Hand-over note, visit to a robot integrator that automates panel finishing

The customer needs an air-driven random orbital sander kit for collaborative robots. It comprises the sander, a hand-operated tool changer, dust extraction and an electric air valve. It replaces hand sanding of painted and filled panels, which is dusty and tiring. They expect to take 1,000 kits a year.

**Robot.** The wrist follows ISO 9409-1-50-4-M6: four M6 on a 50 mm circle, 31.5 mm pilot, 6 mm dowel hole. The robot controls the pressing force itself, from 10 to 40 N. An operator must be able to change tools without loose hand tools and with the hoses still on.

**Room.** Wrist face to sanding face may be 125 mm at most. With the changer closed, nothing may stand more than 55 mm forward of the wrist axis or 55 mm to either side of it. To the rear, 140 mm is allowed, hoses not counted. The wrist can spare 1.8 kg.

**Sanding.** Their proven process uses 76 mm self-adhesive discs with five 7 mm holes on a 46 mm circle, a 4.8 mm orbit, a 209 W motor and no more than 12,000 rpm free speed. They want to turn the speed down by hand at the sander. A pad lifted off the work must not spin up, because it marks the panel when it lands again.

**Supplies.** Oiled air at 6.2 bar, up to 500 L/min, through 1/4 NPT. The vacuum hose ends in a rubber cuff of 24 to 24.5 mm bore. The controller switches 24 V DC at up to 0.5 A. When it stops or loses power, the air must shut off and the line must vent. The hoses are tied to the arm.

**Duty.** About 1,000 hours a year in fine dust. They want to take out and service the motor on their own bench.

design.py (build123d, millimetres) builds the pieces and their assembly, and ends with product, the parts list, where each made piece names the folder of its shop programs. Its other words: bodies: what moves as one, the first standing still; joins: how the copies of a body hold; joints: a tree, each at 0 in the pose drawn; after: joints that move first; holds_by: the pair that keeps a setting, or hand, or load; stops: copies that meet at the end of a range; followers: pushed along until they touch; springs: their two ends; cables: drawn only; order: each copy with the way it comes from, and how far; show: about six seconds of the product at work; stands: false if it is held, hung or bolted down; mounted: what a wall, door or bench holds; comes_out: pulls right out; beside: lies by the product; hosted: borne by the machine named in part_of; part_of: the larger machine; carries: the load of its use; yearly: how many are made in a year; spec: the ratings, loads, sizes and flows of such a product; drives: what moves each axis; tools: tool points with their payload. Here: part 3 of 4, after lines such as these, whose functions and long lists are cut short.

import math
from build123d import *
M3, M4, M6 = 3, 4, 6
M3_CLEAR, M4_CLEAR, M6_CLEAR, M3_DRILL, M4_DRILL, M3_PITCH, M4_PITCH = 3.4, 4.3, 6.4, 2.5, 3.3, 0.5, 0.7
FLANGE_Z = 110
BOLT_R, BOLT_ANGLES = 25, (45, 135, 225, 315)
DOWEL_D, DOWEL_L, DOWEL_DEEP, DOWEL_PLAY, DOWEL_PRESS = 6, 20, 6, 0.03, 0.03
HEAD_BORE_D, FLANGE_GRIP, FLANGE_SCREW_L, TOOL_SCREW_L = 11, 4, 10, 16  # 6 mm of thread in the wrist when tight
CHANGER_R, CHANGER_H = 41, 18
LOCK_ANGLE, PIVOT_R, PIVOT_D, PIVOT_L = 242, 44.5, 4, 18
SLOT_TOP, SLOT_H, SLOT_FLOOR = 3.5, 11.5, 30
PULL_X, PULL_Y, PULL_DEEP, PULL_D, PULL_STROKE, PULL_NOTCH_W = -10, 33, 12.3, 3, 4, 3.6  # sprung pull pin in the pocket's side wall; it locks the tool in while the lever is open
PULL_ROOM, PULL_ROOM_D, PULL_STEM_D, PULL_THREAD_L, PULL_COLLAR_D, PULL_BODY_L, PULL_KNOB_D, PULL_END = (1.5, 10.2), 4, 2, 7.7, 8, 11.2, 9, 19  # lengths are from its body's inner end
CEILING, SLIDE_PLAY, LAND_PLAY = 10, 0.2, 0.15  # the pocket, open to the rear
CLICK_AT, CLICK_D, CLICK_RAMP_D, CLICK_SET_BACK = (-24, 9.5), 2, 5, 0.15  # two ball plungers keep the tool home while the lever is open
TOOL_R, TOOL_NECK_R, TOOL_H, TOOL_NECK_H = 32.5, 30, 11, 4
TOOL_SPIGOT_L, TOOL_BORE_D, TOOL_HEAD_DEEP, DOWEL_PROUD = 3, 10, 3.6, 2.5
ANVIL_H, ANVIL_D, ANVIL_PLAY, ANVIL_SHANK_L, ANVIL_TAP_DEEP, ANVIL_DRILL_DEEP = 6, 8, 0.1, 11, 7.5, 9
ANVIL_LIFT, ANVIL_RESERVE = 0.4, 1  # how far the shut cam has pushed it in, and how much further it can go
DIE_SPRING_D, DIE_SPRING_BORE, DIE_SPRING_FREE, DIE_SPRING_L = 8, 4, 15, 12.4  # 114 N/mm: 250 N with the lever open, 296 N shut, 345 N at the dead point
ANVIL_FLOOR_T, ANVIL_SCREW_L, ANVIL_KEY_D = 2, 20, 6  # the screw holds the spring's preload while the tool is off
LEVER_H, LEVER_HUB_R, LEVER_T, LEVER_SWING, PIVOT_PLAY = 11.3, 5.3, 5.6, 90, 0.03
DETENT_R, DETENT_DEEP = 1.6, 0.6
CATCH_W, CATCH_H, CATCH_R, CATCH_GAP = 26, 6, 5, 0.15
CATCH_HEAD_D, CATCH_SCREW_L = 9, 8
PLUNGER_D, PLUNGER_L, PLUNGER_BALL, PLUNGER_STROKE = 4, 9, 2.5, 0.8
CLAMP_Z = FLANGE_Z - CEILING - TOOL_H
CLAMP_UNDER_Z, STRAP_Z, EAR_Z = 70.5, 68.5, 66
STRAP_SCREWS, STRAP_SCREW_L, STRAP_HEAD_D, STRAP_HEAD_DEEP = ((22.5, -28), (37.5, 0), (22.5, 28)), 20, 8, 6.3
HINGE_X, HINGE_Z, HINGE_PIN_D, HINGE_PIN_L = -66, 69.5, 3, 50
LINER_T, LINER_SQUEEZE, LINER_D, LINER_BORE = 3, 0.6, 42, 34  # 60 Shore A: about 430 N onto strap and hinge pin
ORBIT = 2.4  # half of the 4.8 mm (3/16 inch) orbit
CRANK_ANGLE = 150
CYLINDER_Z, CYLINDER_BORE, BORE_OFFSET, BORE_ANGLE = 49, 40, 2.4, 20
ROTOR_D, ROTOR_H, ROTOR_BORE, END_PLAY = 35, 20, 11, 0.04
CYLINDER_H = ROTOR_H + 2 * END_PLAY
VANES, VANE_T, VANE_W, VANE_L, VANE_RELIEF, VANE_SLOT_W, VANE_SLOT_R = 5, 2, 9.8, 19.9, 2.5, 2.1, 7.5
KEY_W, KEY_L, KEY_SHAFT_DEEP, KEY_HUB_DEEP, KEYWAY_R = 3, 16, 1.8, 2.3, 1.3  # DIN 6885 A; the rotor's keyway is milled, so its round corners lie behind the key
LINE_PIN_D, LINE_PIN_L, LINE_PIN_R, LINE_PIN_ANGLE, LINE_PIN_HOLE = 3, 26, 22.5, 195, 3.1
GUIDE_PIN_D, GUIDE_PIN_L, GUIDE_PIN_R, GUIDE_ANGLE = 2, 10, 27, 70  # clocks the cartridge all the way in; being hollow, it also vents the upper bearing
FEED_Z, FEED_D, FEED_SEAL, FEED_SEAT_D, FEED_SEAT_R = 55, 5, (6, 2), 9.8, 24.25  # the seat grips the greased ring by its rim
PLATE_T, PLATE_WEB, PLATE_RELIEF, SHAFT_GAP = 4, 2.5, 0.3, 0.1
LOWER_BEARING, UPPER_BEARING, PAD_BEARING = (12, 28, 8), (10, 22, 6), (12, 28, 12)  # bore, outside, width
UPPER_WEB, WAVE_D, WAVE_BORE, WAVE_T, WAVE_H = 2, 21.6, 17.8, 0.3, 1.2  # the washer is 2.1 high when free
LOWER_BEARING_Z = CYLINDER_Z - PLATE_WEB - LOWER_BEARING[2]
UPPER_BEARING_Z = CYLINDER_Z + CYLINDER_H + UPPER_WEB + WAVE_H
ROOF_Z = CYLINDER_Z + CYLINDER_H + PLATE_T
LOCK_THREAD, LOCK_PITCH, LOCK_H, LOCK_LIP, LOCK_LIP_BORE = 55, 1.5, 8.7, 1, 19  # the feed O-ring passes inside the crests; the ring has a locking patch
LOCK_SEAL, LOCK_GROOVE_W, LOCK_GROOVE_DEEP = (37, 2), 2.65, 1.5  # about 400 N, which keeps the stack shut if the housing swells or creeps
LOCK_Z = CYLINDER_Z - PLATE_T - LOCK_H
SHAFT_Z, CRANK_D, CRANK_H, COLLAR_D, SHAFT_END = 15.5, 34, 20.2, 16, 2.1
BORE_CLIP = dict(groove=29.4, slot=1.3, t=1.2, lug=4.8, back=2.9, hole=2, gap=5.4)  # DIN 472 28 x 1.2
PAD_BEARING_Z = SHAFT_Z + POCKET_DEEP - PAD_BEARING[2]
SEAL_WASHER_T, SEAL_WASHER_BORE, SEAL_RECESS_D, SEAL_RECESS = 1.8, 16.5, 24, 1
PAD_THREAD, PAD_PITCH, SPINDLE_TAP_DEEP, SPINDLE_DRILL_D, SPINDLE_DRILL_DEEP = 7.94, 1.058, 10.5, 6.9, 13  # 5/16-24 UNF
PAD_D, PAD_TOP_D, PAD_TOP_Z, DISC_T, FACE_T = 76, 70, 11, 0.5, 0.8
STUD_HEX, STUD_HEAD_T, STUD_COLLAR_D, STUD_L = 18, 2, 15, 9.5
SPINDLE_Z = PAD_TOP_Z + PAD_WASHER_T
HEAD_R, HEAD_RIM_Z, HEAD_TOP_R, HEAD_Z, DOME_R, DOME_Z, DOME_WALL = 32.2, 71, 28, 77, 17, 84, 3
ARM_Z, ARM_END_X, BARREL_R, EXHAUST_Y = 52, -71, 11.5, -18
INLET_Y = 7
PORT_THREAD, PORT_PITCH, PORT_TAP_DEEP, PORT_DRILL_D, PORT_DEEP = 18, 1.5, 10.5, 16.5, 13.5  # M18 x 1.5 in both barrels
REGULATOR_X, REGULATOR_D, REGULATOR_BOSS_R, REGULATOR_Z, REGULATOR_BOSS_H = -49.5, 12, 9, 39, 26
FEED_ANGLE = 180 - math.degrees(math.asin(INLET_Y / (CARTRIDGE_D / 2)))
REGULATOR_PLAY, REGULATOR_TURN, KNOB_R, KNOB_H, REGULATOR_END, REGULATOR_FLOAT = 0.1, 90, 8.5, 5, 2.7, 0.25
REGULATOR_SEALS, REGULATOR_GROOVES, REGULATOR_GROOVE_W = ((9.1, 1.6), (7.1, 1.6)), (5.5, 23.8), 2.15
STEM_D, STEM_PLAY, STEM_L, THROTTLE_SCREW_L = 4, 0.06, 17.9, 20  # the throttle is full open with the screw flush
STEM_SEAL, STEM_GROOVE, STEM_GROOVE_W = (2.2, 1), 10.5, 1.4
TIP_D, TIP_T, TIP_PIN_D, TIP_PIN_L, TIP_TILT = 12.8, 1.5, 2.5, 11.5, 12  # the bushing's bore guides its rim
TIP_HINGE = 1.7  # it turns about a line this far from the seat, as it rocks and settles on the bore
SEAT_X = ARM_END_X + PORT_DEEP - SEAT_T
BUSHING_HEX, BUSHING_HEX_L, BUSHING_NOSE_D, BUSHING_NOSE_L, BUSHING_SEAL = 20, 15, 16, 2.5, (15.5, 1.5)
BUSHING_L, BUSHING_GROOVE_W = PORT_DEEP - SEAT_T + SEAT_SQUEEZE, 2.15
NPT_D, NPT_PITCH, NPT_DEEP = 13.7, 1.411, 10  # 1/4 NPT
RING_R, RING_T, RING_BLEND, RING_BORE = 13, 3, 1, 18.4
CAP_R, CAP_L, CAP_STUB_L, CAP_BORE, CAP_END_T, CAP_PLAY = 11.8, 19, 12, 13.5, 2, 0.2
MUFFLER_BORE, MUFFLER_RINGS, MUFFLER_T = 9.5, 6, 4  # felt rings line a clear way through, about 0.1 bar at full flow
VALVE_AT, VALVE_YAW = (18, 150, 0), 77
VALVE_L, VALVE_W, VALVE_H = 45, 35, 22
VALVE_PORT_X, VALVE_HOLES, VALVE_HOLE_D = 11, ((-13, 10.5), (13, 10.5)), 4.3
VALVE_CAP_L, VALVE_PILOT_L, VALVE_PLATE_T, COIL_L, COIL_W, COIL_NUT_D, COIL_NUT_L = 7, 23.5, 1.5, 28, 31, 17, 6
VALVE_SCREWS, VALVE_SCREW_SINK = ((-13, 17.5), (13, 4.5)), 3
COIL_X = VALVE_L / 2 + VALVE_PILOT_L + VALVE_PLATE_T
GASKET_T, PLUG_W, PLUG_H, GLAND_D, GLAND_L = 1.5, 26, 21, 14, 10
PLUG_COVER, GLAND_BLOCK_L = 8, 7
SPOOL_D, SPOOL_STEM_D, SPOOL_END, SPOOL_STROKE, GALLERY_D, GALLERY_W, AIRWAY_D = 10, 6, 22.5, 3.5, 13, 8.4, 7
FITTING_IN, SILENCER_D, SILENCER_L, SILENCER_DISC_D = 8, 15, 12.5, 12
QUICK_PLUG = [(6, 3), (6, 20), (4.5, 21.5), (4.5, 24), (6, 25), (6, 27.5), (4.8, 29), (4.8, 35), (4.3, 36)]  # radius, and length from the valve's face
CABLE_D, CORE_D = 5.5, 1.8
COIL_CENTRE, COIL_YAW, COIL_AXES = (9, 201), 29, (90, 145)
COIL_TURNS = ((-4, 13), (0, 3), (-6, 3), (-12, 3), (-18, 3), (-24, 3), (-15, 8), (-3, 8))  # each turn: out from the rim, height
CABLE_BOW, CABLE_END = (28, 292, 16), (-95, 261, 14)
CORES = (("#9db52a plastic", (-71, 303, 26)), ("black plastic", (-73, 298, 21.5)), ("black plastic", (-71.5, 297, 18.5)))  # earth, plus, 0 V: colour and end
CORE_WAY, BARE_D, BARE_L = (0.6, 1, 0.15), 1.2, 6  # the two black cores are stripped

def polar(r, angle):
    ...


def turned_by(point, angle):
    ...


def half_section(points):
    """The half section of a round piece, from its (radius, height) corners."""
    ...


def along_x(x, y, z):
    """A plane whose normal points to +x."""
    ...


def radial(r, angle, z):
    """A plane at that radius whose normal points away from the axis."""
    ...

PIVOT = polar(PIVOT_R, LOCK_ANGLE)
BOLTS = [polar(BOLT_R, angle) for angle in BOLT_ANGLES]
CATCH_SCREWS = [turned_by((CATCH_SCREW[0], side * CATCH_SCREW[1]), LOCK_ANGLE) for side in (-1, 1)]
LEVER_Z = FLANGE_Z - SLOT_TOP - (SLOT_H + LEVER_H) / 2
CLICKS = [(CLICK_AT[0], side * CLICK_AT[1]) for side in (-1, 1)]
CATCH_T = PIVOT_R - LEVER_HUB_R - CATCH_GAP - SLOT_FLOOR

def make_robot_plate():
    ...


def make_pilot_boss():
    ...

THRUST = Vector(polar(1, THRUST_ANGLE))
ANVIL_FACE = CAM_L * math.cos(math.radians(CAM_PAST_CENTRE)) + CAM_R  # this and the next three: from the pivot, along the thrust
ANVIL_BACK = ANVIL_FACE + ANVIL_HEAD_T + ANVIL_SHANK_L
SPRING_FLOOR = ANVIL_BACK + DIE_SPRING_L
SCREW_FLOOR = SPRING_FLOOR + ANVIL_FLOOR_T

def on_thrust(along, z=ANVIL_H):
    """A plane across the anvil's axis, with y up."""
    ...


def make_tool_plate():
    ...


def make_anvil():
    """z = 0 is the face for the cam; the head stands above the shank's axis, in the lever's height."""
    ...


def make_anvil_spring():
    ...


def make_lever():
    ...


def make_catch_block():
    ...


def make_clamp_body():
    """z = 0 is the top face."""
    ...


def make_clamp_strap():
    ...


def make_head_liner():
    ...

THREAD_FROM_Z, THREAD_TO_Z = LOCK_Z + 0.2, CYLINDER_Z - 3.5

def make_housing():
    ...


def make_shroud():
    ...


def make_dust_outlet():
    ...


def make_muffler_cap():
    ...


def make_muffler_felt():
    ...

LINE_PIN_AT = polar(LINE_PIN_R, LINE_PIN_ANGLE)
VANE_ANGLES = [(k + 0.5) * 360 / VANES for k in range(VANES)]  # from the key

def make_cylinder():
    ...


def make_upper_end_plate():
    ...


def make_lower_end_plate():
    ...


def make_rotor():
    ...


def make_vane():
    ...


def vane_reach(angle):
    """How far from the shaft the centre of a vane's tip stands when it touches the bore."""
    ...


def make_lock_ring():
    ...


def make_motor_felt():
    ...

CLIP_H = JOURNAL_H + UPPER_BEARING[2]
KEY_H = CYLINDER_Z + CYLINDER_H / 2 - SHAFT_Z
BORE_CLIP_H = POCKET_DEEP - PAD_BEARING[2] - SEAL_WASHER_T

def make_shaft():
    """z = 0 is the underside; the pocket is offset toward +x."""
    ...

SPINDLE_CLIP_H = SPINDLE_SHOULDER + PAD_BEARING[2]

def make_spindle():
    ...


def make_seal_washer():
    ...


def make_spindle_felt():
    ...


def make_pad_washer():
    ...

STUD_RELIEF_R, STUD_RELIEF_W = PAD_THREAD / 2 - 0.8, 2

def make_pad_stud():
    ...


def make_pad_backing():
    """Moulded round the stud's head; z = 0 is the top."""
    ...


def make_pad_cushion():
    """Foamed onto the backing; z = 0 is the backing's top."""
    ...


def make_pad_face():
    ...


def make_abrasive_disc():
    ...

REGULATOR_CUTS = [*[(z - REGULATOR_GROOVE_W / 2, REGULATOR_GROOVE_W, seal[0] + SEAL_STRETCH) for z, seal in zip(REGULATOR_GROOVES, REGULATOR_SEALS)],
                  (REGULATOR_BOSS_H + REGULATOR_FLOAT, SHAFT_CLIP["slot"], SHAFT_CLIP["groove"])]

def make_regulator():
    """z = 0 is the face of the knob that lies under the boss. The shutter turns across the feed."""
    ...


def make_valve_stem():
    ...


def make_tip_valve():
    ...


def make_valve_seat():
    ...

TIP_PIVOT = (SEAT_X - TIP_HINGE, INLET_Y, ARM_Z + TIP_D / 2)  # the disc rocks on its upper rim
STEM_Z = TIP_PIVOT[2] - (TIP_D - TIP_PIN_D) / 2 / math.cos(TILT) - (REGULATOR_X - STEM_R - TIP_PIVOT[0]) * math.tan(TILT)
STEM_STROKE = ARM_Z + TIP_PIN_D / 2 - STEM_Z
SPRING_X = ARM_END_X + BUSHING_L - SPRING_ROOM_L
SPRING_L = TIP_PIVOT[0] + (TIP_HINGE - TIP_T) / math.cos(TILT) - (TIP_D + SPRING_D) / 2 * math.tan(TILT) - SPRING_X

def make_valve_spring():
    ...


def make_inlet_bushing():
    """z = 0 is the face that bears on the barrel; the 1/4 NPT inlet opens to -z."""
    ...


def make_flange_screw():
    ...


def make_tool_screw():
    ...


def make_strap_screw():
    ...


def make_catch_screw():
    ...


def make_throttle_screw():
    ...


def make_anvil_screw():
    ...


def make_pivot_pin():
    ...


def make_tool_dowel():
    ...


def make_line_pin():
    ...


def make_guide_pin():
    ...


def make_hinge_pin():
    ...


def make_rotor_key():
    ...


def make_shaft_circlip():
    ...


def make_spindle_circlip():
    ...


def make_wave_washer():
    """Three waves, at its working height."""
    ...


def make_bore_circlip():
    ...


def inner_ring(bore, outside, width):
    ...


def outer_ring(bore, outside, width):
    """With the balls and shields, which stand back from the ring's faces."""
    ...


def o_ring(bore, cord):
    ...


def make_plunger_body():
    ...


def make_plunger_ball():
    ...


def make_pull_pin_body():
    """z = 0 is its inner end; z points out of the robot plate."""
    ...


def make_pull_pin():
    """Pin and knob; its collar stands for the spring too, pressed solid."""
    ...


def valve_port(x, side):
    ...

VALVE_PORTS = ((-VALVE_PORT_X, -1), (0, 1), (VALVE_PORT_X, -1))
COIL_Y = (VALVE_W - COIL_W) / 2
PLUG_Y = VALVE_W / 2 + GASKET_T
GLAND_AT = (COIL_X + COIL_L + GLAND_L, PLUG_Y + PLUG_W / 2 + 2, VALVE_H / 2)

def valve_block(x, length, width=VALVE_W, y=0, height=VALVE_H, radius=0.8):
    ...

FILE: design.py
def make_valve_body():
    with BuildPart() as body:
        add(valve_block(-VALVE_L / 2, VALVE_L))
        with Locations(along_x(VALVE_L / 2, 0, VALVE_H / 2)):
            Hole(SPOOL_D / 2 + 0.02, VALVE_L)
        for x, side in VALVE_PORTS:
            with Locations(valve_port(x, side)):
                CounterBoreHole(AIRWAY_D / 2, NPT_D / 2, NPT_DEEP, VALVE_W / 2)
                CounterSinkHole(AIRWAY_D / 2, NPT_D / 2 + 0.8, NPT_DEEP, 90)
            with Locations(along_x(x, 0, VALVE_H / 2)):
                Cylinder(GALLERY_D / 2, GALLERY_W, mode=Mode.SUBTRACT)
        with Locations(*[(x, y, VALVE_H) for x, y in VALVE_HOLES]):
            Hole(VALVE_HOLE_D / 2, VALVE_H)
        with Locations(valve_port(0, -1)):  # holes for a manifold
            with Locations((16.5, 7.5), (-16.5, -7.5)):
                Hole(1.6, VALVE_W / 4)
        with Locations((0, 1.5, VALVE_H)):  # recess for the label
            Box(30, 12, 0.4, mode=Mode.SUBTRACT)
        with Locations((16, VALVE_W / 2, VALVE_H)):
            Box(6, 3, 6, mode=Mode.SUBTRACT)
    return body.part


def make_valve_spool():
    with BuildPart() as spool:
        with Locations(along_x(0, 0, VALVE_H / 2)):
            Cylinder(SPOOL_STEM_D / 2, 2 * SPOOL_END)
        for x in (SPOOL_STROKE + 1 - SPOOL_END, -VALVE_PORT_X / 2, VALVE_PORT_X / 2 + SPOOL_STROKE, SPOOL_END - 1):
            with Locations(along_x(x, 0, VALVE_H / 2)):
                Cylinder(SPOOL_D / 2, 2)
    return spool.part


def make_valve_end_cap():
    with BuildPart() as cap:
        add(valve_block(-VALVE_L / 2 - VALVE_CAP_L, VALVE_CAP_L))
        chamfer(cap.faces().sort_by(Axis.X)[0].edges(), 0.7)
        with BuildSketch(along_x(-VALVE_L / 2 - VALVE_CAP_L, 0, 0)):
            with Locations(*[(y * 1.2, VALVE_H / 2 + (z - VALVE_H / 2) * 1.35) for y, z in VALVE_SCREWS]):
                RectangleRounded(12, 11.5, 3.4)
        extrude(amount=VALVE_SCREW_SINK, mode=Mode.SUBTRACT)
        with Locations(along_x(-VALVE_L / 2, 0, VALVE_H / 2)):  # room for the return spring
            Hole(SPOOL_D / 2 + 0.5, VALVE_CAP_L - 2)
    return cap.part


def make_valve_screw():
    """Only the head: the rest belongs to the bought valve's inside."""
    with BuildPart() as head:
        Cylinder(2.8, 2.4, align=(Align.CENTER, Align.CENTER, Align.MIN))
        fillet(head.edges().sort_by(Axis.Z)[-1], 1.3)
        with Locations((0, 0, 2.4)):
            Box(3.2, 0.8, 2.4, mode=Mode.SUBTRACT)
            Box(0.8, 3.2, 2.4, mode=Mode.SUBTRACT)
    return head.part


def make_valve_pilot():
    return valve_block(VALVE_L / 2, VALVE_PILOT_L, height=VALVE_H - 0.4)


def make_valve_plate():
    return valve_block(COIL_X - VALVE_PLATE_T, VALVE_PLATE_T, radius=1.5)


def make_valve_coil():
    with BuildPart() as coil:
        add(valve_block(COIL_X, COIL_L, COIL_W, COIL_Y, radius=1.5))
        chamfer(coil.faces().sort_by(Axis.X)[-1].edges(), 0.6)
    return coil.part


def make_valve_nut():
    with BuildPart() as nut:
        with BuildSketch(along_x(COIL_X + COIL_L, 0, VALVE_H / 2)):
            Circle(COIL_NUT_D / 2)
            with PolarLocations(COIL_NUT_D / 2 + 0.3, 12):
                Circle(1.3, mode=Mode.SUBTRACT)
        extrude(amount=COIL_NUT_L)
    return nut.part


def make_valve_gasket():
    return valve_block(COIL_X, COIL_L, GASKET_T, PLUG_Y - GASKET_T / 2, PLUG_H, 0.3)


def make_valve_plug():
    """Moulded plug, industrial form B, with its cable entry beside the coil's nut."""
    with BuildPart() as plug:
        add(valve_block(COIL_X, COIL_L, PLUG_W, PLUG_Y + PLUG_W / 2, PLUG_H, 1.5))
        with Locations(along_x(*GLAND_AT)):
            Cone(GLAND_D / 2 + 1, GLAND_D / 2, GLAND_L, align=(Align.CENTER, Align.CENTER, Align.MAX))
        with BuildSketch(Plane((COIL_X + COIL_L - 1, GLAND_AT[1], VALVE_H / 2), x_dir=(0, 1, 0), z_dir=(1, 0, 0))):  # the gland's square back
            RectangleRounded(PLUG_Y + PLUG_W - GLAND_AT[1] - 0.3, PLUG_H - 4, 1, align=(Align.MIN, Align.CENTER))
        extrude(amount=GLAND_BLOCK_L + 1)
        with Locations(along_x(*GLAND_AT)):
            Hole(CABLE_D / 2 + 0.1, GLAND_L / 2)
        with Locations((COIL_X + COIL_L - 1.5, PLUG_Y + PLUG_W - PLUG_COVER + 1, (VALVE_H + PLUG_H) / 2)):  # window of the lamp
            Hole(1.1, 1.5)
        with BuildSketch(Plane((COIL_X + COIL_L / 2 - 2, PLUG_Y + PLUG_W - PLUG_COVER, VALVE_H / 2), x_dir=(1, 0, 0), z_dir=(0, 1, 0))):  # seam of the cover
            Rectangle(COIL_L - 2, PLUG_H + 2)
            with Locations((2, 0)):
                Rectangle(COIL_L - 0.8, PLUG_H - 0.8, mode=Mode.SUBTRACT)
        extrude(amount=0.5, mode=Mode.SUBTRACT)
        with BuildSketch(Plane((COIL_X + COIL_L / 2, PLUG_Y + (PLUG_W - PLUG_COVER) / 2, (VALVE_H + PLUG_H) / 2))):  # grip
            with GridLocations(0, 3.5, 1, 4):
                Rectangle(18, 1.4)
        extrude(amount=-0.4, mode=Mode.SUBTRACT)
        with Locations(Plane((COIL_X + COIL_L / 2, PLUG_Y + PLUG_W, VALVE_H / 2), z_dir=(0, 1, 0))):  # its screw, sunk
            Hole(3, 2)
    return plug.part


def fitting(hexagon, hex_from, hex_l, outside, bore):
    """A 1/4 NPT fitting; z = 0 is the valve's face."""
    with BuildPart() as part:
        with BuildSketch(Plane.XY.offset(hex_from)):
            RegularPolygon(hexagon / 2, 6, major_radius=False)
        extrude(amount=hex_l)
        corner, end = 0.6 * hexagon, hex_from + hex_l
        revolve(half_section([(0, hex_from), (corner, hex_from), (corner, end - 0.1 * hexagon), (hexagon / 2 - 0.1, end), (0, end)]), Axis.Z, mode=Mode.INTERSECT)
        revolve(half_section([(0, -FITTING_IN), (NPT_D / 2, -FITTING_IN), (NPT_D / 2, hex_from), *outside, (0, outside[-1][1])]), Axis.Z)
        with Locations((0, 0, outside[-1][1])):
            Hole(bore / 2, outside[-1][1] + FITTING_IN)
    return part.part


def make_quick_plug():
    return fitting(14, 3, 10, QUICK_PLUG, 6.5)


def make_silencer():
    return fitting(16, 4, 6.5, [(SILENCER_D / 2, 4), (SILENCER_D / 2, SILENCER_L)], SILENCER_DISC_D)


def make_silencer_disc():
    with BuildPart() as disc:
        with Locations((0, 0, SILENCER_L - 0.3)):
            Cylinder(SILENCER_DISC_D / 2, 2, align=(Align.CENTER, Align.CENTER, Align.MAX))
    return disc.part


# ---------------------------------------------------------------- Places
VALVE = Location(VALVE_AT, (0, 0, VALVE_YAW))
CRANK = Rot(0, 0, CRANK_ANGLE)
SPINDLE_AT = polar(ORBIT, CRANK_ANGLE)
KEY_ANGLE = CRANK_ANGLE + 180
VANES_AT = [KEY_ANGLE + angle for angle in VANE_ANGLES]
ANVIL_Z, CLICK_Z = CLAMP_Z + ANVIL_H, CLAMP_Z + TOOL_H - CLICK_SET_BACK
TOOL_TRAVEL = CHANGER_R + TOOL_R + 2
CATCH_Z = FLANGE_Z - SLOT_TOP
PLUNGER = radial(SLOT_FLOOR + CATCH_T, LOCK_ANGLE, CATCH_Z - CATCH_H / 2)
BALL_SET_BACK = PLUNGER_STROKE - CATCH_GAP - DETENT_DEEP
PULL = Plane((PULL_X, PULL_Y, FLANGE_Z - PULL_DEEP), z_dir=(0, 1, 0))
CLICK_DEEP = CLICK_D / 2 - (math.sqrt(2) - 1) * PLUNGER_BALL / 2  # how far a ball enters its seat
CLICK_PRESSED = PLUNGER_STROKE - CLICK_SET_BACK - CLICK_DEEP


def on_valve(*point):
    return tuple((VALVE * Pos(*point)).position)


def valve_way(*way):
    return tuple(Vector(*way).rotate(Axis.Z, VALVE_YAW))


def coiled(turn, angle):
    """A point of the coiled cable, and its direction; it winds clockwise."""
    first = min(int(turn), len(COIL_TURNS) - 2)
    share = min(max((turn - first - 0.55) / 0.35, 0), 1)
    inset, z = (a + (b - a) * share for a, b in zip(COIL_TURNS[first], COIL_TURNS[first + 1]))
    wide, deep, a = COIL_AXES[0] + inset, COIL_AXES[1] + inset, math.radians(angle)
    x, y = turned_by((wide * math.cos(a), deep * math.sin(a)), COIL_YAW)
    return ["wrist", [COIL_CENTRE[0] + x, COIL_CENTRE[1] + y, z], [*turned_by((wide * math.sin(a), -deep * math.cos(a)), COIL_YAW), 0]]


if __name__ == "__main__":
    flange_screw, tool_screw, strap_screw, catch_screw, valve_screw, vane = make_flange_screw(), make_tool_screw(), make_strap_screw(), make_catch_screw(), make_valve_screw(), make_vane()
    circlip, plunger_body, plunger_ball, muffler_felt = make_shaft_circlip(), make_plunger_body(), make_plunger_ball(), make_muffler_felt()
    assembly = Compound(children=[
        Location((0, 0, FLANGE_Z)) * make_robot_plate(),  # Robot plate-1
        Location((0, 0, FLANGE_Z)) * make_pilot_boss(),  # Pilot boss-1
        *[Location((x, y, FLANGE_Z - FLANGE_GRIP), (180, 0, 0)) * flange_screw for x, y in BOLTS],  # Flange screw
        Location((*PIVOT, LEVER_Z)) * make_lever(),  # Lever-1
        Location((*PIVOT, FLANGE_Z - PIVOT_L)) * make_pivot_pin(),  # Pivot pin-1
        Location((*polar(SLOT_FLOOR, LOCK_ANGLE), CATCH_Z), (0, 0, LOCK_ANGLE)) * make_catch_block(),  # Catch block-1
        *[Location((x, y, FLANGE_Z)) * catch_screw for x, y in CATCH_SCREWS],  # Catch screw
        PLUNGER.location * plunger_body,  # Plunger body-1
        PLUNGER.offset(-BALL_SET_BACK).location * plunger_ball,  # Plunger ball-1
        PULL.location * make_pull_pin_body(),  # Pull pin body-1
        PULL.location * make_pull_pin(),  # Pull pin-1
        Location((0, 0, CLAMP_Z)) * make_tool_plate(),  # Tool plate-1
        Location((*CLICKS[0], CLICK_Z)) * plunger_body,  # Plunger body-2
        Location((*CLICKS[0], CLICK_Z - CLICK_PRESSED)) * plunger_ball,  # Plunger ball-2
        Location((*CLICKS[1], CLICK_Z)) * plunger_body,  # Plunger body-3
        Location((*CLICKS[1], CLICK_Z - CLICK_PRESSED)) * plunger_ball,  # Plunger ball-3
        on_thrust(ANVIL_FACE, ANVIL_Z).location * make_anvil(),  # Anvil-1
        on_thrust(ANVIL_BACK, ANVIL_Z).location * make_anvil_spring(),  # Anvil spring-1
        on_thrust(SCREW_FLOOR + ANVIL_LIFT, ANVIL_Z).location * make_anvil_screw(),  # Anvil screw-1
        Location((BOLT_R, 0, CLAMP_Z + TOOL_H + DOWEL_PROUD - DOWEL_L)) * make_tool_dowel(),  # Tool dowel-1
        *[Location((x, y, CLAMP_Z + TOOL_H - TOOL_HEAD_DEEP)) * tool_screw for x, y in BOLTS],  # Tool screw
        Location((0, 0, CLAMP_Z)) * make_clamp_body(),  # Clamp body-1
        Location((0, 0, STRAP_Z)) * make_clamp_strap(),  # Clamp strap-1
        *[Location((x, y, CLAMP_Z - STRAP_HEAD_DEEP)) * strap_screw for x, y in STRAP_SCREWS],  # Strap screw
        Location((HINGE_X, -HINGE_PIN_L / 2, HINGE_Z), (90, 0, 0)) * make_hinge_pin(),  # Hinge pin-1
        Location((0, 0, HEAD_Z - LINER_SQUEEZE / 2)) * make_head_liner(),  # Head liner-1
        Location((REGULATOR_X, INLET_Y, STEM_Z + STEM_L + THROTTLE_SCREW_L)) * make_throttle_screw(),  # Throttle screw-1
        Location((0, 0, 0)) * make_housing(),  # Housing-1
        Location((0, 0, 0)) * make_shroud(),  # Shroud-1
        Location((ARM_END_X, EXHAUST_Y, ARM_Z)) * make_dust_outlet(),  # Dust outlet-1
        along_x(ARM_END_X - RING_T, EXHAUST_Y, ARM_Z).location * make_muffler_cap(),  # Muffler cap-1
        *[along_x(ARM_END_X - RING_T - CAP_L + CAP_END_T + k * MUFFLER_T, EXHAUST_Y, ARM_Z).location * muffler_felt for k in range(MUFFLER_RINGS)],  # Muffler felt
        Location((0, 0, CYLINDER_Z)) * make_cylinder(),  # Cylinder-1
        Location((0, 0, CYLINDER_Z)) * make_lower_end_plate(),  # Lower end plate-1
        Location((0, 0, CYLINDER_Z + CYLINDER_H)) * make_upper_end_plate(),  # Upper end plate-1
        Location((*LINE_PIN_AT, CYLINDER_Z + (CYLINDER_H + LINE_PIN_L) / 2)) * make_line_pin(),  # Line-up pin-1
        radial(GUIDE_PIN_R, GUIDE_ANGLE, ROOF_Z - PLATE_T / 2).location * make_guide_pin(),  # Guide pin-1
        radial(FEED_SEAT_R + FEED_SEAL[1] / 2 - 0.1, FEED_ANGLE, FEED_Z).location * o_ring(*FEED_SEAL),  # Feed O-ring-1
        Location((0, 0, LOCK_Z)) * make_lock_ring(),  # Lock ring-1
        Location((0, 0, LOCK_Z + LOCK_H - LOCK_GROOVE_DEEP / 2)) * o_ring(*LOCK_SEAL),  # Lock ring O-ring-1
        Location((0, 0, LOCK_Z + LOCK_LIP)) * make_motor_felt(),  # Motor felt-1
        Location((0, 0, LOWER_BEARING_Z)) * outer_ring(*LOWER_BEARING),  # Lower bearing outer-1
        Location((0, 0, LOWER_BEARING_Z)) * inner_ring(*LOWER_BEARING),  # Lower bearing inner-1
        Location((0, 0, UPPER_BEARING_Z - WAVE_H)) * make_wave_washer(),  # Wave washer-1
        Location((0, 0, UPPER_BEARING_Z)) * outer_ring(*UPPER_BEARING),  # Upper bearing outer-1
        Location((0, 0, UPPER_BEARING_Z)) * inner_ring(*UPPER_BEARING),  # Upper bearing inner-1
        CRANK * Location((0, 0, SHAFT_Z)) * make_shaft(),  # Shaft-1
        CRANK * Location((0, 0, SHAFT_Z + CLIP_H)) * circlip,  # Shaft circlip-1
        radial(ROTOR_BORE / 2 - KEY_SHAFT_DEEP, KEY_ANGLE, SHAFT_Z + KEY_H).location * Rot(0, 0, 90) * make_rotor_key(),  # Rotor key-1
        Location((0, 0, CYLINDER_Z + END_PLAY), (0, 0, KEY_ANGLE)) * make_rotor(),  # Rotor-1
        *[Rot(0, 0, angle) * Location((vane_reach(angle), 0, CYLINDER_Z + CYLINDER_H / 2), (90, 0, 0)) * vane for angle in VANES_AT],  # Vane
        Location((*SPINDLE_AT, PAD_BEARING_Z)) * outer_ring(*PAD_BEARING),  # Pad bearing outer-1
        Location((*SPINDLE_AT, PAD_BEARING_Z)) * inner_ring(*PAD_BEARING),  # Pad bearing inner-1
        Location((*SPINDLE_AT, PAD_BEARING_Z - SEAL_WASHER_T)) * make_seal_washer(),  # Seal washer-1
        Location((*SPINDLE_AT, PAD_BEARING_Z - SEAL_RECESS)) * make_spindle_felt(),  # Spindle felt-1
        Location((*SPINDLE_AT, SHAFT_Z + BORE_CLIP_H - BORE_CLIP["t"])) * make_bore_circlip(),  # Bore circlip-1
        Location((*SPINDLE_AT, SPINDLE_Z)) * make_spindle(),  # Spindle-1
        Location((*SPINDLE_AT, SPINDLE_Z + SPINDLE_CLIP_H)) * make_spindle_circlip(),  # Spindle circlip-1
        Location((*SPINDLE_AT, PAD_TOP_Z)) * make_pad_washer(),  # Pad washer-1
        Location((*SPINDLE_AT, PAD_TOP_Z)) * make_pad_stud(),  # Pad stud-1
        Location((*SPINDLE_AT, PAD_TOP_Z)) * make_pad_backing(),  # Pad backing-1
        Location((*SPINDLE_AT, PAD_TOP_Z)) * make_pad_cushion(),  # Pad cushion-1
        Location((*SPINDLE_AT, DISC_T)) * make_pad_face(),  # Pad face-1

        Location((*SPINDLE_AT, 0)) * make_abrasive_disc(),  # Abrasive disc-1
        Location((REGULATOR_X, INLET_Y, REGULATOR_Z)) * make_regulator(),  # Regulator-1
        Location((REGULATOR_X, INLET_Y, REGULATOR_Z + REGULATOR_GROOVES[0])) * o_ring(*REGULATOR_SEALS[0]),  # Lower regulator O-ring-1
        Location((REGULATOR_X, INLET_Y, REGULATOR_Z + REGULATOR_GROOVES[1])) * o_ring(*REGULATOR_SEALS[1]),  # Upper regulator O-ring-1
        Location((REGULATOR_X, INLET_Y, REGULATOR_Z + REGULATOR_CUTS[-1][0])) * circlip,  # Shaft circlip-2
        Location((REGULATOR_X, INLET_Y, STEM_Z)) * make_valve_stem(),  # Valve stem-1
        Location((REGULATOR_X, INLET_Y, STEM_Z + STEM_GROOVE)) * o_ring(*STEM_SEAL),  # Stem O-ring-1
        along_x(SEAT_X, INLET_Y, ARM_Z).location * make_valve_seat(),  # Valve seat-1
        Location(TIP_PIVOT, (0, TIP_TILT, 0)) * along_x(TIP_HINGE, 0, -TIP_D / 2).location * make_tip_valve(),  # Tip valve-1
        along_x(SPRING_X, INLET_Y, ARM_Z).location * make_valve_spring(),  # Valve spring-1
        along_x(ARM_END_X, INLET_Y, ARM_Z).location * make_inlet_bushing(),  # Inlet bushing-1
        along_x(ARM_END_X + BUSHING_GROOVE_W / 2, INLET_Y, ARM_Z).location * o_ring(*BUSHING_SEAL),  # Bushing O-ring-1
        VALVE * make_valve_body(),  # Valve body-1
        VALVE * make_valve_spool(),  # Valve spool-1
        VALVE * make_valve_end_cap(),  # Valve end cap-1
        *[VALVE * Location((VALVE_SCREW_SINK - VALVE_L / 2 - VALVE_CAP_L, y, z), (0, -90, 0)) * valve_screw for y, z in VALVE_SCREWS],  # Valve screw
        VALVE * make_valve_pilot(),  # Valve pilot-1
        VALVE * make_valve_plate(),  # Valve plate-1
        VALVE * make_valve_coil(),  # Valve coil-1
        VALVE * make_valve_nut(),  # Valve nut-1
        VALVE * make_valve_gasket(),  # Valve gasket-1
        VALVE * make_valve_plug(),  # Valve plug-1
        VALVE * valve_port(*VALVE_PORTS[0]).location * make_quick_plug(),  # Quick plug-1
        VALVE * valve_port(*VALVE_PORTS[2]).location * make_silencer(),  # Silencer-1
        VALVE * valve_port(*VALVE_PORTS[2]).location * make_silencer_disc(),  # Silencer disc-1
    ])


# ---------------------------------------------------------------- Product
def made(folder, material, finish, **more):
    return {"folder": folder, "material": material, "finish": finish, **more}


def bought(name, material, finish, grams, **more):
    return {"bought": name, "material": material, "finish": finish, "grams": grams, **more}


def thread(male, d, pitch, start, end):
    return {"male": male, "d": d, "pitch": pitch, "from": list(start), "to": list(end)}


def copies(name, count):
    return [f"{name}-{k + 1}" for k in range(count)]


def ones(*names):
    return [f"{name}-1" for name in names]


def put(what, way=None, travel=None):
    return {"put": what, "from": list(way), "travel": travel} if way else {"put": what}


UP, DOWN, REAR = (0, 0, 1), (0, 0, -1), (-1, 0, 0)
VALVE_NAME = "pneumatic solenoid valve 3/2, 1/4 NPT, 24 V DC 3 W, closed at rest, with plug and suppressor"
PLUNGER_NAME, SILENCER_NAME = "ball plunger M4 x 9, slot, steel, 4 to 9 N", "sintered bronze silencer, flat, 1/4 NPT"
PULL_NAME = "retractable spring plunger M6, pin 3 mm, stroke 4 mm, pull knob, steel"
# The lower bearing has shields: the air that leaks past the rotor's end leaves through it and its felt, and keeps the dust out
LOWER_BEARING_NAME, UPPER_BEARING_NAME = "shielded ball bearing 6001-2Z C3, 12 x 28 x 8", "sealed ball bearing 6900-2RS C3, 10 x 22 x 6"
PAD_BEARING_NAME = "double-row ball bearing 3001-2RS C3, 12 x 28 x 12"
VALVE_PARTS = ones("Valve body", "Valve spool", "Valve end cap", "Valve pilot", "Valve plate", "Valve coil", "Valve nut", "Valve gasket", "Valve plug") + copies("Valve screw", 2)
CLICK_BALLS = copies("Plunger ball", 3)[1:]
FITTING_THREAD = [thread(True, NPT_D, NPT_PITCH, (0, 0, 0), (0, 0, -FITTING_IN))]
CABLE_PATH = [["wrist", list(on_valve(GLAND_AT[0] - GLAND_L / 2, *GLAND_AT[1:])), list(valve_way(1, 0, 0))],
              ["wrist", list(on_valve(GLAND_AT[0] + 8, *GLAND_AT[1:])), list(valve_way(1, 0, 0.1))],
              ["wrist", list(CABLE_BOW), [1, -0.1, 0]],
              *[coiled(k / 8, -45 * k) for k in range(8 * len(COIL_TURNS) - 3)],
              ["wrist", list(CABLE_END), [0.15, 1, 0.1]]]

product = {
    "name": "Robotic random orbital sander",
    "yearly": 1000,
    "part_of": "robot arm",
    "stands": False,
    "mounted": ["Robot plate-1"],
    "beside": [*VALVE_PARTS, *ones("Quick plug", "Silencer", "Silencer disc")],
    "pieces": {
        "Robot plate": made("robot_plate", "aluminium 7075-T6", "#232328 anodised"),
        "Pilot boss": made("pilot_boss", "aluminium 6061-T6", "#232328 anodised"),
        "Tool plate": made("tool_plate", "aluminium 7075-T6", "#232328 anodised"),
        "Lever": made("lever", "stainless steel 420", "stainless steel"),
        "Anvil": made("anvil", "alloy steel 42CrMo4", "blackened steel"),
        "Catch block": made("catch_block", "stainless steel 303", "stainless steel"),
        "Clamp body": made("clamp_body", "aluminium 6061-T6", "aluminium"),
        "Clamp strap": made("clamp_strap", "aluminium 6061-T6", "aluminium"),
        "Head liner": made("head_liner", "rubber NBR", "black rubber"),
        "Housing": made("housing", "PA6-GF30", "#2b2b2e plastic", threads=[
            thread(False, LOCK_THREAD, LOCK_PITCH, (0, 0, THREAD_FROM_Z), (0, 0, THREAD_TO_Z)),
            *[thread(False, PORT_THREAD, PORT_PITCH, (ARM_END_X, y, ARM_Z), (ARM_END_X + PORT_TAP_DEEP, y, ARM_Z)) for y in (EXHAUST_Y, INLET_Y)]]),
        "Shroud": made("shroud", "TPU", "#1d1c20 plastic"),
        "Dust outlet": made("dust_outlet", "PA6-GF30", "#303032 plastic"),
        "Muffler cap": made("muffler_cap", "PA6-GF30", "#303032 plastic", threads=[thread(True, PORT_THREAD, PORT_PITCH, (0, 0, CAP_STUB_L), (0, 0, RING_T))]),
        "Muffler felt": made("muffler_felt", "felt", "white felt"),
        "Cylinder": made("cylinder", "cast iron", "ground steel"),
        "Lower end plate": made("lower_end_plate", "alloy steel 42CrMo4", "blackened steel"),
        "Upper end plate": made("upper_end_plate", "alloy steel 42CrMo4", "blackened steel"),
        "Lock ring": made("lock_ring", "free-cutting steel 11SMnPb30", "zinc steel", threads=[thread(True, LOCK_THREAD, LOCK_PITCH, (0, 0, LOCK_H), (0, 0, 0))]),
        "Motor felt": made("motor_felt", "felt", "white felt"),
        "Shaft": made("shaft", "alloy steel 42CrMo4", "blackened steel"),
        "Rotor": made("rotor", "phenolic laminate", "#d8c9a0 plastic"),
        "Vane": made("vane", "phenolic laminate", "#8a5a2b plastic"),
        "Seal washer": made("seal_washer", "free-cutting steel 11SMnPb30", "zinc steel"),
        "Spindle felt": made("spindle_felt", "felt", "white felt"),
        "Spindle": made("spindle", "alloy steel 42CrMo4", "blackened steel", threads=[thread(False, PAD_THREAD, PAD_PITCH, (0, 0, 0), (0, 0, SPINDLE_TAP_DEEP))]),
        "Pad washer": made("pad_washer", "card", "card"),  # vulcanised fibre
        "Pad stud": made("pad_stud", "free-cutting steel 11SMnPb30", "zinc steel", threads=[thread(True, PAD_THREAD, PAD_PITCH, (0, 0, STUD_L), (0, 0, STUD_RELIEF_W))]),
        "Pad backing": made("pad_backing", "PA6-GF30", "black plastic"),
        "Pad cushion": made("pad_cushion", "foam", "#55b3b5 plastic"),  # urethane
        "Pad face": made("pad_face", "PVC", "#55b3b5 plastic"),
        "Regulator": made("regulator", "acetal (POM)", "black plastic"),
        "Valve stem": made("valve_stem", "stainless steel 303", "stainless steel"),
        "Valve seat": made("valve_seat", "rubber NBR", "black rubber"),
        "Tip valve": made("tip_valve", "stainless steel 303", "stainless steel"),
        "Valve spring": made("valve_spring", "stainless steel 304", "stainless steel"),  # hard-drawn spring wire
        "Inlet bushing": made("inlet_bushing", "free-cutting steel 11SMnPb30", "zinc steel", threads=[
            thread(True, PORT_THREAD, PORT_PITCH, (0, 0, BUSHING_L - BUSHING_NOSE_L), (0, 0, BUSHING_GROOVE_W))]),
        # All screws are bought with a locking patch, DIN 267-28, against the shaking, and the lock ring gets one; the set screw is class 45H
        "Flange screw": {"bought": f"ISO7380 M6x{FLANGE_SCREW_L}", "finish": "stainless steel", "hosted": True},
        "Tool screw": {"bought": f"ISO7380 M6x{TOOL_SCREW_L}", "finish": "stainless steel"},
        "Strap screw": {"bought": f"ISO4762 M4x{STRAP_SCREW_L}", "finish": "blackened steel"},
        "Catch screw": {"bought": f"ISO10642 M4x{CATCH_SCREW_L}", "finish": "stainless steel"},
        "Throttle screw": {"bought": f"ISO4026 M6x{THROTTLE_SCREW_L}", "finish": "blackened steel"},
        "Anvil screw": {"bought": f"ISO4762 M3x{ANVIL_SCREW_L}", "finish": "blackened steel"},
        "Anvil spring": bought(f"die spring JIS B 5012, extra heavy, {DIE_SPRING_D} x {DIE_SPRING_BORE} x {DIE_SPRING_FREE} free, 114 N/mm", "spring steel", "#6b4226 paint", 3),
        "Pivot pin": bought("hardened dowel pin 4 m6 x 18, steel, ISO 8734", "hardened steel, 60 HRC", "ground steel", 1.8),
        "Tool dowel": bought("hardened dowel pin 6 m6 x 20, steel, ISO 8734", "hardened steel, 60 HRC", "ground steel", 4.4),
        "Plunger body": bought(PLUNGER_NAME, "mild steel", "blackened steel", 0.67, threads=[thread(True, PLUNGER_D, M4_PITCH, (0, 0, -PLUNGER_L), (0, 0, 0))]),
        "Plunger ball": bought(PLUNGER_NAME, "hardened steel", "hardened steel", 0.064),
        "Pull pin body": bought(PULL_NAME, "steel", "blackened steel", 2, threads=[thread(True, M6, 1, (0, 0, 0), (0, 0, PULL_THREAD_L))]),
        "Pull pin": bought(PULL_NAME, "steel", "zinc steel", 4.5),
        "Line-up pin": bought("slotted spring pin ISO 8752 3 x 26, heavy duty", "spring steel", "oiled spring steel", 0.86, flexible=True),
        "Guide pin": bought("slotted spring pin ISO 8752 2 x 10, heavy duty", "spring steel", "oiled spring steel", 0.15, flexible=True),
        "Hinge pin": bought("slotted spring pin ISO 8752 3 x 50, heavy duty", "spring steel", "blackened spring steel", 1.67, flexible=True),
        "Rotor key": bought("parallel key DIN6885 A 3 x 3 x 16, steel C45", "steel C45", "bright steel", 1.08),
        "Shaft circlip": bought("shaft circlip DIN 471 10 x 1, groove 9.6 x 1.1", "spring steel", "blackened spring steel", 0.43, flexible=True),
        "Spindle circlip": bought("shaft circlip DIN 471 12 x 1, groove 11.5 x 1.1", "spring steel", "blackened spring steel", 0.5, flexible=True),
        "Wave washer": bought("wave spring washer for bearing 608, 21.6 x 17.8 x 0.3, 30 N", "spring steel", "bright steel", 0.28, flexible=True),
        "Bore circlip": bought("bore circlip DIN 472 28 x 1.2, groove 29.4 x 1.3", "spring steel", "blackened spring steel", 1.8, flexible=True),
        "Lower bearing outer": bought(LOWER_BEARING_NAME, "bearing steel 100Cr6", "ground steel", 15),
        "Lower bearing inner": bought(LOWER_BEARING_NAME, "bearing steel 100Cr6", "ground steel", 7),
        "Upper bearing outer": bought(UPPER_BEARING_NAME, "bearing steel 100Cr6", "ground steel", 6.5),
        "Upper bearing inner": bought(UPPER_BEARING_NAME, "bearing steel 100Cr6", "ground steel", 3),
        "Pad bearing outer": bought(PAD_BEARING_NAME, "bearing steel 100Cr6", "ground steel", 21),
        "Pad bearing inner": bought(PAD_BEARING_NAME, "bearing steel 100Cr6", "ground steel", 10),
        "Feed O-ring": {"bought": "ORING {}x{}".format(*FEED_SEAL), "material": "rubber NBR"},
        "Lock ring O-ring": {"bought": "ORING {}x{}".format(*LOCK_SEAL), "material": "rubber NBR"},
        "Lower regulator O-ring": {"bought": "ORING {}x{}".format(*REGULATOR_SEALS[0]), "material": "rubber NBR"},
        "Upper regulator O-ring": {"bought": "ORING {}x{}".format(*REGULATOR_SEALS[1]), "material": "rubber NBR"},
        "Stem O-ring": {"bought": "ORING {}x{}".format(*STEM_SEAL), "material": "rubber NBR"},
        "Bushing O-ring": {"bought": "ORING {}x{}".format(*BUSHING_SEAL), "material": "rubber NBR"},
        "Abrasive disc": bought("self-adhesive abrasive disc 76 mm, 5 holes, P180", "coated paper", "#7d6558 paint", 2),
        "Valve body": bought(VALVE_NAME, "aluminium", "#d6d1cc paint", 72, threads=[
            thread(False, NPT_D, NPT_PITCH, valve_port(*port).origin, valve_port(*port).offset(-NPT_DEEP).origin) for port in VALVE_PORTS]),
        "Valve spool": bought(VALVE_NAME, "aluminium", "aluminium", 4),
        "Valve end cap": bought(VALVE_NAME, "PA6", "black plastic", 5),
        "Valve screw": bought(VALVE_NAME, "steel", "zinc steel", 0.4),
        "Valve pilot": bought(VALVE_NAME, "PA6", "#3c3d40 plastic", 30),
        "Valve plate": bought(VALVE_NAME, "steel", "#d6d1cc paint", 8),
        "Valve coil": bought(VALVE_NAME, "PA6 over copper", "#333437 plastic", 62),
        "Valve nut": bought(VALVE_NAME, "PA6", "black plastic", 2),
        "Valve gasket": bought(VALVE_NAME, "rubber NBR", "#6cc46a plastic", 1),
        "Valve plug": bought(VALVE_NAME, "PA6", "#444649 plastic", 18),
        "Quick plug": bought("quick coupling plug, 1/4 NPT male", "steel", "zinc steel", 24, threads=FITTING_THREAD),
        "Silencer": bought(SILENCER_NAME, "brass", "brass", 10, threads=FITTING_THREAD),
        "Silencer disc": bought(SILENCER_NAME, "sintered bronze", "bronze", 1.5),
    },
    "bodies": {
        "wrist": ["Robot plate-1"],
        "lever": ["Lever-1"],
        "catch ball": ["Plunger ball-1"],
        "pull pin": ["Pull pin-1"],
        "tool": [*ones("Tool plate", "Tool dowel", "Anvil spring", "Clamp body", "Clamp strap", "Hinge pin", "Head liner", "Housing", "Shroud", "Dust outlet", "Muffler cap",
                       "Cylinder", "Lower end plate", "Upper end plate", "Line-up pin", "Guide pin", "Feed O-ring", "Lock ring", "Lock ring O-ring", "Motor felt",
                       "Lower bearing outer", "Upper bearing outer", "Wave washer", "Valve seat", "Valve spring", "Inlet bushing", "Bushing O-ring"),
                 *copies("Tool screw", 4), *copies("Strap screw", 3), *copies("Muffler felt", MUFFLER_RINGS), *copies("Plunger body", 3)[1:]],
        **{f"click ball {k + 1}": [ball] for k, ball in enumerate(CLICK_BALLS)},
        "shaft": ones("Shaft", "Shaft circlip", "Rotor key", "Rotor", "Lower bearing inner", "Upper bearing inner", "Pad bearing outer", "Seal washer", "Spindle felt", "Bore circlip"),
        **{f"vane {k + 1}": [vane] for k, vane in enumerate(copies("Vane", VANES))},
        "pad": ones("Spindle", "Spindle circlip", "Pad bearing inner", "Pad washer", "Pad stud", "Pad backing", "Pad cushion", "Pad face", "Abrasive disc"),
        "regulator": [*ones("Regulator", "Lower regulator O-ring", "Upper regulator O-ring"), "Shaft circlip-2"],
        "anvil": ["Anvil-1"],
        "anvil screw": ["Anvil screw-1"],
        "throttle screw": ["Throttle screw-1"],
        "stem": ones("Valve stem", "Stem O-ring"),
        "tip valve": ["Tip valve-1"],
        "spool": ["Valve spool-1"],
    },
    "joins": [[f"{a}-1", f"{b}-1", how] for a, b, how in (
        ("Pilot boss", "Robot plate", "press"), ("Pivot pin", "Robot plate", "press"), ("Tool dowel", "Tool plate", "press"), ("Shroud", "Housing", "snap"),
        ("Hinge pin", "Clamp body", "press"), ("Line-up pin", "Cylinder", "press"), ("Guide pin", "Upper end plate", "press"), ("Lower bearing outer", "Lower end plate", "glue"),
        ("Lower bearing inner", "Shaft", "press"), ("Upper bearing inner", "Shaft", "press"), ("Pad bearing outer", "Shaft", "press"), ("Pad bearing inner", "Spindle", "press"),
        ("Shroud", "Dust outlet", "press"), ("Pad backing", "Pad stud", "overmould"), ("Pad cushion", "Pad backing", "overmould"),
        ("Pad face", "Pad cushion", "glue"), ("Abrasive disc", "Pad face", "glue"))] + [[ring, "Muffler cap-1", "press"] for ring in copies("Muffler felt", MUFFLER_RINGS)],
    "joints": [
        {"name": "lever", "type": "hinge", "on": "wrist", "moves": "lever", "at": [*PIVOT, LEVER_Z], "axis": DOWN, "range": [0, LEVER_SWING], "holds_by": ["Plunger ball-1", "Lever-1"]},
        {"name": "catch", "type": "slide", "on": "wrist", "moves": "catch ball", "at": PLUNGER.origin, "axis": -PLUNGER.z_dir, "range": [0, PLUNGER_STROKE - BALL_SET_BACK]},
        # The spring inside its body pushes the pull pin in
        {"name": "pull pin", "type": "slide", "on": "wrist", "moves": "pull pin", "at": PULL.origin, "axis": PULL.z_dir, "range": [0, PULL_STROKE], "holds_by": ["Pull pin-1", "Pull pin body-1"]},
        {"name": "tool change", "type": "slide", "on": "wrist", "moves": "tool", "at": [0, 0, FLANGE_Z - CEILING], "axis": REAR, "range": [0, TOOL_TRAVEL],
         "after": {"lever": LEVER_SWING, "pull pin": PULL_STROKE}, "comes_out": True, "holds_by": ["Lever-1", "Anvil-1"]},
        *[{"name": f"click {k + 1}", "type": "slide", "on": "tool", "moves": f"click ball {k + 1}", "at": [*at, CLICK_Z], "axis": DOWN,
           "range": [-CLICK_PRESSED, PLUNGER_STROKE - CLICK_PRESSED]} for k, at in enumerate(CLICKS)],
        {"name": "anvil", "type": "slide", "on": "tool", "moves": "anvil", "at": on_thrust(ANVIL_FACE, ANVIL_Z).origin, "axis": THRUST, "range": [-ANVIL_LIFT, ANVIL_RESERVE]},
        {"name": "preload", "type": "screw", "on": "anvil", "moves": "anvil screw", "at": on_thrust(ANVIL_BACK, ANVIL_Z).origin, "axis": THRUST, "pitch": M3_PITCH,
         "range": [0, 360 * (ANVIL_SCREW_L - DIE_SPRING_L - ANVIL_FLOOR_T) / M3_PITCH], "comes_out": True,
         "after": {"lever": LEVER_SWING, "pull pin": PULL_STROKE, "tool change": TOOL_TRAVEL}},  # set once, on the bench; it sets the anvil's rest, and the spring sets the clamp
        {"name": "motor", "type": "hinge", "on": "tool", "moves": "shaft", "at": [0, 0, CYLINDER_Z], "axis": DOWN},
        # The vanes have no springs: air from the lower plate's groove, and then their speed, throw them against the bore
        *[{"name": f"vane {k + 1}", "type": "slide", "on": "shaft", "moves": f"vane {k + 1}", "at": [*polar(ROTOR_D / 2, angle), CYLINDER_Z + CYLINDER_H / 2], "axis": [*polar(1, angle), 0],
           "range": [vane_reach(BORE_ANGLE + 180) - vane_reach(angle), vane_reach(BORE_ANGLE) - vane_reach(angle)], "holds_by": "load"} for k, angle in enumerate(VANES_AT)],
        {"name": "pad", "type": "hinge", "on": "shaft", "moves": "pad", "at": [*SPINDLE_AT, PAD_BEARING_Z], "axis": DOWN, "holds_by": ["Shroud-1", "Pad backing-1"]},
        {"name": "regulator", "type": "hinge", "on": "tool", "moves": "regulator", "at": [REGULATOR_X, INLET_Y, REGULATOR_Z], "axis": DOWN, "range": [0, REGULATOR_TURN],
         "holds_by": ["Lower regulator O-ring-1", "Housing-1"]},
        # The throttle screw has no stop: it is set flush with the clamp, and its patch keeps it there
        {"name": "throttle", "type": "screw", "on": "tool", "moves": "throttle screw", "at": [REGULATOR_X, INLET_Y, CLAMP_Z], "axis": UP, "pitch": 1, "range": [0, 360 * (CLAMP_Z - STEM_Z - STEM_L + 1)], "comes_out": True},
        {"name": "stem", "type": "slide", "on": "tool", "moves": "stem", "at": [REGULATOR_X, INLET_Y, STEM_Z], "axis": UP, "range": [0, STEM_STROKE]},
        # The tip valve has no pin: its disc rocks on its rim against the seat, and the bushing's bore guides that rim
        {"name": "tip valve", "type": "hinge", "on": "tool", "moves": "tip valve", "at": TIP_PIVOT, "axis": [0, -1, 0], "range": [0, TIP_TILT]},
        {"name": "spool", "type": "slide", "on": "wrist", "moves": "spool", "at": on_valve(0, 0, VALVE_H / 2), "axis": valve_way(-1, 0, 0), "range": [0, SPOOL_STROKE]},
    ],
    "stops": [
        {"joint": "lever", "at": 0, "between": ["Lever-1", "Robot plate-1"]},
        {"joint": "lever", "at": LEVER_SWING, "between": ["Lever-1", "Catch block-1"]},
        {"joint": "tool change", "at": 0, "between": ["Tool plate-1", "Robot plate-1"]},
        {"joint": "pull pin", "at": 0, "between": ["Pull pin-1", "Pull pin body-1"]},
        {"joint": "pull pin", "at": PULL_STROKE, "between": ["Pull pin-1", "Pull pin body-1"]},
        {"joint": "anvil", "at": -ANVIL_LIFT, "between": ["Anvil screw-1", "Tool plate-1"]},
        {"joint": "anvil", "at": ANVIL_RESERVE, "between": ["Anvil-1", "Tool plate-1"]},
        {"joint": "regulator", "at": 0, "between": ["Regulator-1", "Housing-1"]},
        {"joint": "regulator", "at": REGULATOR_TURN, "between": ["Regulator-1", "Housing-1"]},
    ],
    "followers": [
        {"joint": "catch", "between": ["Plunger ball-1", "Lever-1"], "toward": -1},
        *[{"joint": f"click {k + 1}", "between": [ball, "Robot plate-1"], "toward": -1} for k, ball in enumerate(CLICK_BALLS)],
        {"joint": "anvil", "between": ["Anvil-1", "Lever-1"], "toward": -1},
        *[{"joint": f"vane {k + 1}", "between": [vane, "Cylinder-1"], "toward": 1} for k, vane in enumerate(copies("Vane", VANES))],
        {"joint": "stem", "between": ["Valve stem-1", "Throttle screw-1"], "toward": 1},
        {"joint": "tip valve", "between": ["Tip valve-1", "Valve stem-1"], "toward": 1},
    ],
    "springs": [{"copy": "Valve spring-1", "from": ["tool", [SPRING_X, INLET_Y, ARM_Z]], "to": ["tip valve", [SPRING_X + SPRING_L, INLET_Y, ARM_Z]]},
                {"copy": "Anvil spring-1", "from": ["tool", on_thrust(SPRING_FLOOR, ANVIL_Z).origin], "to": ["anvil", on_thrust(ANVIL_BACK, ANVIL_Z).origin]}],
    "drives": [
        {"joint": "motor", "by": ["Cylinder-1", "Rotor-1"], "rated": 0.33, "peak": 0.65, "speed": 12000 * 6},  # five-vane air motor, 209 W at 6.2 bar
        {"joint": "spool", "by": ["Valve pilot-1", "Valve spool-1"], "rated": 30, "peak": 45, "speed": 70},  # pilot air on the spool's end, estimated
    ],
    "tools": [{"on": "Abrasive disc-1", "at": [*SPINDLE_AT, 0], "payload_kg": 0}],
    "carries": [{"on": ["Abrasive disc-1"], "newtons": 40, "way": UP}],
    # Supply: 24 V DC, 0.125 A, from an output of the robot's controller, through the three-core cable to the coil's plug
    # (black 1 plus, black 2 0 V, green-yellow earth). The controller's stop drops that output; the valve then shuts the air and vents the motor.
    # The output's own fuse or current limit protects the cable.
    # Air: 6.2 bar, oiled, about 420 L/min, from the quick plug through the valve and the user's hose to the inlet bushing. The sander has no wires.
    "cables": [
        {"d": CABLE_D, "finish": "black rubber", "through": CABLE_PATH},
        *[{"d": CORE_D, "finish": colour, "through": [CABLE_PATH[-1], ["wrist", list(end), CORE_WAY]]} for colour, end in CORES],
        *[{"d": BARE_D, "finish": "copper", "through": [["wrist", Vector(end) + Vector(CORE_WAY).normalized() * along, CORE_WAY] for along in (0, BARE_L)]} for _, end in CORES[1:]],
    ],
    "order": [
        {"group": "spindle", "steps": [put(["Spindle-1"]), put(["Seal washer-1"], UP, 20), put(["Spindle felt-1"], UP, 20), put(ones("Pad bearing inner", "Pad bearing outer"), UP, 16),
                                       put(["Spindle circlip-1"], UP, 5)]},
        {"group": "lock", "steps": [put(["Lock ring-1"]), put(["Motor felt-1"], UP, 12), put(["Lock ring O-ring-1"], UP, 5)]},
        {"group": "upper end", "steps": [put(["Upper end plate-1"]), put(["Guide pin-1"], (*polar(1, GUIDE_ANGLE), 0), 12)]},
        {"group": "cylinder", "steps": [put(["Cylinder-1"]), put(["Line-up pin-1"], UP, 26), put(["Feed O-ring-1"], (*polar(1, FEED_ANGLE), 0), 5)]},
